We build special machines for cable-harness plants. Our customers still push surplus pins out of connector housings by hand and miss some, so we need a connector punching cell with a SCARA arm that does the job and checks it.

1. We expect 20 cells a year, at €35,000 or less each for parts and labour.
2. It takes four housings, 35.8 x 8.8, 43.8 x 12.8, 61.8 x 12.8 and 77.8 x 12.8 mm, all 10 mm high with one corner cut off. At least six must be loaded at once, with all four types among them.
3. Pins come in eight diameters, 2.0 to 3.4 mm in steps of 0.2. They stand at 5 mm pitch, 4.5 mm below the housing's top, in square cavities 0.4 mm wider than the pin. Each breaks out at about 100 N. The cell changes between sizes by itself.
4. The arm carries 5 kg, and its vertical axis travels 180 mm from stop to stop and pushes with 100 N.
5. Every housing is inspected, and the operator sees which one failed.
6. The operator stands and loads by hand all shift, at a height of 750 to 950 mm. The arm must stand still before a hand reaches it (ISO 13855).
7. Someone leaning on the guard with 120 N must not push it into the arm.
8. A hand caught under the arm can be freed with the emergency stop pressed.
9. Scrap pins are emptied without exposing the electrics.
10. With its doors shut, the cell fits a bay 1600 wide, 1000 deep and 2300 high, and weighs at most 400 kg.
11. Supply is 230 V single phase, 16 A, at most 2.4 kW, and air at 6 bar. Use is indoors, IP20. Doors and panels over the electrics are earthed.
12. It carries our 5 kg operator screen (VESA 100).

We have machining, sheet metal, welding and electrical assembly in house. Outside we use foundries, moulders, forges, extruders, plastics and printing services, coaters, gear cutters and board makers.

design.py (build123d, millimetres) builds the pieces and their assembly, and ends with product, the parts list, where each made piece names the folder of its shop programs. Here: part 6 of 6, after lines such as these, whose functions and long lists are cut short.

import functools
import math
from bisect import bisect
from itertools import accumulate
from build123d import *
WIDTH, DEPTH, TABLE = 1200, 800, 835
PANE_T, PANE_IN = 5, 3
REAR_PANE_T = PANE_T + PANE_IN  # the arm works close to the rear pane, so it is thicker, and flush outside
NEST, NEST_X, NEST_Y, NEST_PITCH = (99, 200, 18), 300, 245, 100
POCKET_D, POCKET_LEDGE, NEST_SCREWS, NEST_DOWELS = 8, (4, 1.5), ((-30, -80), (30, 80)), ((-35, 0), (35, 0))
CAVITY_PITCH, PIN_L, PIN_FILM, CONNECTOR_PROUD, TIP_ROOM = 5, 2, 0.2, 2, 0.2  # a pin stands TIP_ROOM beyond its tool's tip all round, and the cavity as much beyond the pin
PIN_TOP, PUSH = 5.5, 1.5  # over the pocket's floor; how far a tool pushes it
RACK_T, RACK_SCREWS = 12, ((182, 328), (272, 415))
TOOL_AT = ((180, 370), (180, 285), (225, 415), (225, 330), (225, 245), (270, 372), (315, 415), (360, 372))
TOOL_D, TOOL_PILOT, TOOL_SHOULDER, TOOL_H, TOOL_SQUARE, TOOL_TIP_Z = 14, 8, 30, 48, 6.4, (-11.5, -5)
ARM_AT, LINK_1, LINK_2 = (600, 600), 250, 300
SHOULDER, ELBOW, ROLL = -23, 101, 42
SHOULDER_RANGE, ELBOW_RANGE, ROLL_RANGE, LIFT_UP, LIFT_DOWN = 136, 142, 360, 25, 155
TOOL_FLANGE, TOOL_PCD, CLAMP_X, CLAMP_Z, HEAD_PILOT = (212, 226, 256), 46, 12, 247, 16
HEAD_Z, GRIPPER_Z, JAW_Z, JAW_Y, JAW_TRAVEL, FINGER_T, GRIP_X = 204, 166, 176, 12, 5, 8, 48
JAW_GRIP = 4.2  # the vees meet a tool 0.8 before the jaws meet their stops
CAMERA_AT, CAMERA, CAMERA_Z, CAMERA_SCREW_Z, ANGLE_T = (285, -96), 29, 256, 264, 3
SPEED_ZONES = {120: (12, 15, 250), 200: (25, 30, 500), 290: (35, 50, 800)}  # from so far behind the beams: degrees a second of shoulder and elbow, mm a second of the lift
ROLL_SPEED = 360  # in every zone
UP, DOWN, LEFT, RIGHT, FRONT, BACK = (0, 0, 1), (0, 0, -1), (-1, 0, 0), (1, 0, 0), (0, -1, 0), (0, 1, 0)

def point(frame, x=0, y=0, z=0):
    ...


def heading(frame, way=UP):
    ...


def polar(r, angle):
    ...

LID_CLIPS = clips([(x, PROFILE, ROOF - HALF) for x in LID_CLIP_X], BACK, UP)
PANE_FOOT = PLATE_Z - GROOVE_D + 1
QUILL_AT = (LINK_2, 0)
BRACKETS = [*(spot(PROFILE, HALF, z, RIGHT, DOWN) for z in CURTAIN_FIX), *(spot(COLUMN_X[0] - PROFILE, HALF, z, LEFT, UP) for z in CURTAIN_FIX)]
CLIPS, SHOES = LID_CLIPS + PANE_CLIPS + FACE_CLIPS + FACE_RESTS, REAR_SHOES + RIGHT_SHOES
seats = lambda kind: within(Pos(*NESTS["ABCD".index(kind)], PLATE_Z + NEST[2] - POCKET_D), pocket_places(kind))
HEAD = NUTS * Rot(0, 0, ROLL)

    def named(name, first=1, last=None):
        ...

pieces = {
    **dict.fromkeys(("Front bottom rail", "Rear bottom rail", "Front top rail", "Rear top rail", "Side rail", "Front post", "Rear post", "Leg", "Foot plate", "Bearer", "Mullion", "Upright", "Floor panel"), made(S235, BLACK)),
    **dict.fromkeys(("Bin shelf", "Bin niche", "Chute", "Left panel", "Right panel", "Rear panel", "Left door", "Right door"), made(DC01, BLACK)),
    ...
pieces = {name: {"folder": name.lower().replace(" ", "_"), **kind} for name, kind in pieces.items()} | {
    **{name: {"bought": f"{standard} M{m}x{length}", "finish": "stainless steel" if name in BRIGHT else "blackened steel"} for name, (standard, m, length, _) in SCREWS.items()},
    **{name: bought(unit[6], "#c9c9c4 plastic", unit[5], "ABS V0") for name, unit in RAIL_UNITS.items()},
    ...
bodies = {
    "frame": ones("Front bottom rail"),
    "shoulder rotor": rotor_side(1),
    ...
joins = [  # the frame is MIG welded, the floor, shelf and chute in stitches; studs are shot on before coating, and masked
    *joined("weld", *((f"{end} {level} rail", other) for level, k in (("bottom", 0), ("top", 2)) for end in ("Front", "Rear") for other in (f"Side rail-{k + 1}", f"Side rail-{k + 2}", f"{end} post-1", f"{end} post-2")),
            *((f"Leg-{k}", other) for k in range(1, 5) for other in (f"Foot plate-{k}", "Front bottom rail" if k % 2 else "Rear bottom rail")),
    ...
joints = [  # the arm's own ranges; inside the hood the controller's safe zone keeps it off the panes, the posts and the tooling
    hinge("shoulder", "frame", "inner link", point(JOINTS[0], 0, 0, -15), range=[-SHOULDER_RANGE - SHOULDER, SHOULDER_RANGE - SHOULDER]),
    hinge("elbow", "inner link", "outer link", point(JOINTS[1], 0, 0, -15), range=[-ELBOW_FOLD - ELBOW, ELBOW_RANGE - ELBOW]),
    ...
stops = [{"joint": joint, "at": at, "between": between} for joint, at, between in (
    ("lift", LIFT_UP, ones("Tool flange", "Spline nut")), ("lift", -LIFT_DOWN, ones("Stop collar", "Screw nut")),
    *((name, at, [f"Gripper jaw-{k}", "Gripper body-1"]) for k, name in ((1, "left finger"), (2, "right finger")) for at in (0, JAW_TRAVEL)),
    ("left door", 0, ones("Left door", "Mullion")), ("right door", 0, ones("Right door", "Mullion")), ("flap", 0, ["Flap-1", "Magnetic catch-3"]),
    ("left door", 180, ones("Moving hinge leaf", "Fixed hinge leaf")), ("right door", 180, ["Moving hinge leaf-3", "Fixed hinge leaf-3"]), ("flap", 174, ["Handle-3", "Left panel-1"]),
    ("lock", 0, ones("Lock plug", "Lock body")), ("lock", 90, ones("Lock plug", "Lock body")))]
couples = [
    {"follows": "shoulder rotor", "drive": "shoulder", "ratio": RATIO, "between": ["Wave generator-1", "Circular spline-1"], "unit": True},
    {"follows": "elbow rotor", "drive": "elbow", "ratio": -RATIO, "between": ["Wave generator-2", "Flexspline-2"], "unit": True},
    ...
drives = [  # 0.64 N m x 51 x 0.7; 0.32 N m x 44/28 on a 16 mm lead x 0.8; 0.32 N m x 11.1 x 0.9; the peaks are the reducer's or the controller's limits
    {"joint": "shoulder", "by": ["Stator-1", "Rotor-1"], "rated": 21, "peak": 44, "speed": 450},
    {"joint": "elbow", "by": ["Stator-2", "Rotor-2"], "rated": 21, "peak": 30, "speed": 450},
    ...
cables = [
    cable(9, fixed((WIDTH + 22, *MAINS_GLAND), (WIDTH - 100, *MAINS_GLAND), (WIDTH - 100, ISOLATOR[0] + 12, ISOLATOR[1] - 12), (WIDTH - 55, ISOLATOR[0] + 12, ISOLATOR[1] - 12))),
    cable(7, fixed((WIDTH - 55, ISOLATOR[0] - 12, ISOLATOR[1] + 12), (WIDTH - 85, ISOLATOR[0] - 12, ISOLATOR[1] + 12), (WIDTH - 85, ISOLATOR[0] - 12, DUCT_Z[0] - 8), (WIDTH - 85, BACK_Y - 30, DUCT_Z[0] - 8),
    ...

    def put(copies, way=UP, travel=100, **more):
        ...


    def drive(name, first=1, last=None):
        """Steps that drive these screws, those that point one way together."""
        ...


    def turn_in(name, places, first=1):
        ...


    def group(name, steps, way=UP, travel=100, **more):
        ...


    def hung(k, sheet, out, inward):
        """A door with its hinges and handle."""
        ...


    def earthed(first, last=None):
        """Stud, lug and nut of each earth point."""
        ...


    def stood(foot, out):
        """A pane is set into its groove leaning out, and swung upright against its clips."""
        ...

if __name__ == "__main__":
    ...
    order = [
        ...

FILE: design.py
        *(put(f"Curtain bracket-{k + 1}", heading(b)) for k, b in enumerate(BRACKETS)), *drive("Bracket screw"),
        *(put([f"Curtain bar-{k}", f"Curtain window-{k}", *named("Curtain cap", 2 * k - 1, 2 * k)], FRONT) for k in (1, 2)), *drive("Curtain screw"),
        put("Small gusset", FRONT), *drive("Gusset screw", 11, 12), *turn_in("Panel clip", CLIPS[len(LID_CLIPS):], len(LID_CLIPS) + 1),
        *group("column face", [
            put("Column face"), put(["Counter", "Display", "Data socket", "Gauge"], FRONT), *(put([f"{name} button", f"{name} {top}"], FRONT) for name, top in (("Stop", "knob"), ("Reset", "cap"), ("Start", "cap"))),
            put(named("Ring nut", 1, 7), BACK, 60), put(named("Board pillar", 1, 4), BACK), *drive("Panel board screw", 1, 4), put("Panel board", BACK), *drive("Panel board screw", 5, 8),
            put("Screen backing", BACK, 40), put("Face grommet", FRONT), *group("screen", [put("Screen arm"), put(["Screen", "Screen gasket", "Screen glass"], FRONT), *drive("Screen screw")], FRONT), *drive("Screen arm screw")], FRONT, 150),
        put(named("Backing screw", 1, 2), path=[[0, -30, 0], [-400, 0, 0]]), *drive("Backing screw", 3, 4),  # the screen swings aside on its arm for the driver
        put("Right pane", RIGHT), put("Side pane", **stood((PANE_IN + PANE_T, 0, PANE_FOOT), LEFT)), *group("rear pane", [put("Rear pane"), put("Warning sign", FRONT)], **stood((0, DEPTH - REAR_PANE_T, TABLE), BACK)),
        put("Roof pane", UP, 320), *drive("Pane screw"), *drive("Rear pane screw"),

        put("Scrap bin", LEFT, 300), *group("rear side", [put("Rear panel"), *earthed(5)], BACK),

        *group("left side", [put("Left panel"), *earthed(3), put("Magnetic catch-3", RIGHT), *drive("Catch screw", 3, 4), *group("flap", hung(3, "Flap", LEFT, RIGHT), LEFT), *drive("Frame hinge screw", 9, 12), put(named("Hinge nut", 13, 16), RIGHT, 40)], LEFT),
        *group("left door", [*hung(1, "Left door", FRONT, BACK), put("Door pin", RIGHT, 25), *earthed(1)], FRONT), *drive("Frame hinge screw", 1, 4),
        *group("right door", [*hung(2, "Right door", FRONT, BACK), *earthed(2), put("Magnetic catch-2", BACK), *drive("Catch screw", 1, 2), put("Lock plate", BACK), *drive("Lock plate screw"),
                              put(["Lock body", "Lock plug"], FRONT), put("Lock nut", BACK)], FRONT), *drive("Frame hinge screw", 5, 8),
        *(put(name, path=[[0, 30, 0], [700, 0, 0]]) for name in ("Lock cam", "Cam washer", "Cam screw")),
        *group("right side", [put("Right panel"), *earthed(4), put(["Isolator plate", "Isolator knob"], RIGHT), put("Isolator switch", LEFT), *drive("Isolator screw"), put(named("Gland", 1, 2), RIGHT), put(named("Backing nut", 1, 2), LEFT),
                              put("Air unit", RIGHT), *drive("Air unit screw")], RIGHT),
        *drive("Panel screw"),
    ]

    def reach(x, y, facing, on_link=None):
        """Joint values that bring the grip, facing that way, or a point of the outer link over (x, y)."""
        if on_link is None:
            x, y, _ = Vector(x, y) - Vector(*polar(GRIP_X, facing))
        u, v = on_link or QUILL_AT
        dx, dy, arm = x - ARM_AT[0], y - ARM_AT[1], math.hypot(u, v)
        bend = math.acos((dx ** 2 + dy ** 2 - LINK_1 ** 2 - arm ** 2) / (2 * LINK_1 * arm))
        first = math.degrees(math.atan2(dy, dx) - math.atan2(arm * math.sin(bend), LINK_1 + arm * math.cos(bend))) % 360
        second = math.degrees(bend - math.atan2(v, u))
        return {"shoulder": round(first - 180 - SHOULDER, 2), "elbow": round(second - ELBOW, 2), "roll": round(facing - first - second - ROLL, 2)}

    def timed(*moves):
        speeds, now = {d["joint"]: d["speed"] for d in drives} | dict(zip(("shoulder", "elbow", "lift", "roll"), (*SPEED_ZONES[200], ROLL_SPEED))), {}
        for move in moves:
            longest = max(abs(to - now.get(joint, 0)) / speeds[joint] for joint, to in move.items())
            yield {"move": move, "seconds": math.ceil(10 * 1.6 * longest) / 10}
            now.update(move)

    grip = lambda mm: {"left finger": mm, "right finger": mm}
    cavity = lambda k: point(seats("C")[1], k * CAVITY_PITCH)[:2]
    at_shank, at_connector = (z + TOOL_SHOULDER - (JAW_Z - FINGER_T) for z in (RACK_T + 0.6, NEST[2] - POCKET_D + PIN_TOP - PUSH - TOOL_TIP_Z[0]))
    show = list(timed(reach(*TOOL_AT[7], 180), {"lift": at_shank}, grip(JAW_GRIP), grip(0), {"lift": -40},
                      reach(*cavity(-6), 270), {"lift": at_connector}, {"lift": -70}, reach(*cavity(6), 270), {"lift": at_connector}, {"lift": 10},
                      reach(*cavity(0), 300, on_link=CAMERA_AT), {"shoulder": 0, "elbow": 0, "roll": 0, "lift": 0}))

    product = {
        "name": "Connector punching cell with a SCARA arm",
        "yearly": 20,
        "pieces": pieces, "bodies": bodies, "joins": joins, "joints": joints, "stops": stops, "couples": couples, "drives": drives,
        "tools": [{"on": "Tool flange-1", "at": point(HEAD, 0, 0, TOOL_FLANGE[0]), "payload_kg": 5}],
        "cables": cables, "order": order, "show": show,
        "spec": {"grams": 350000, "volts": 230, "watts": 2400, "ip": 20, "mates": [["Screen-1", "VESA 100"]],
                 "work": [{"drive": "lift", "by": "motor", "out": "lift", "travel": LIFT_UP + LIFT_DOWN, "newtons": 100, "rated": 150}]},
    }
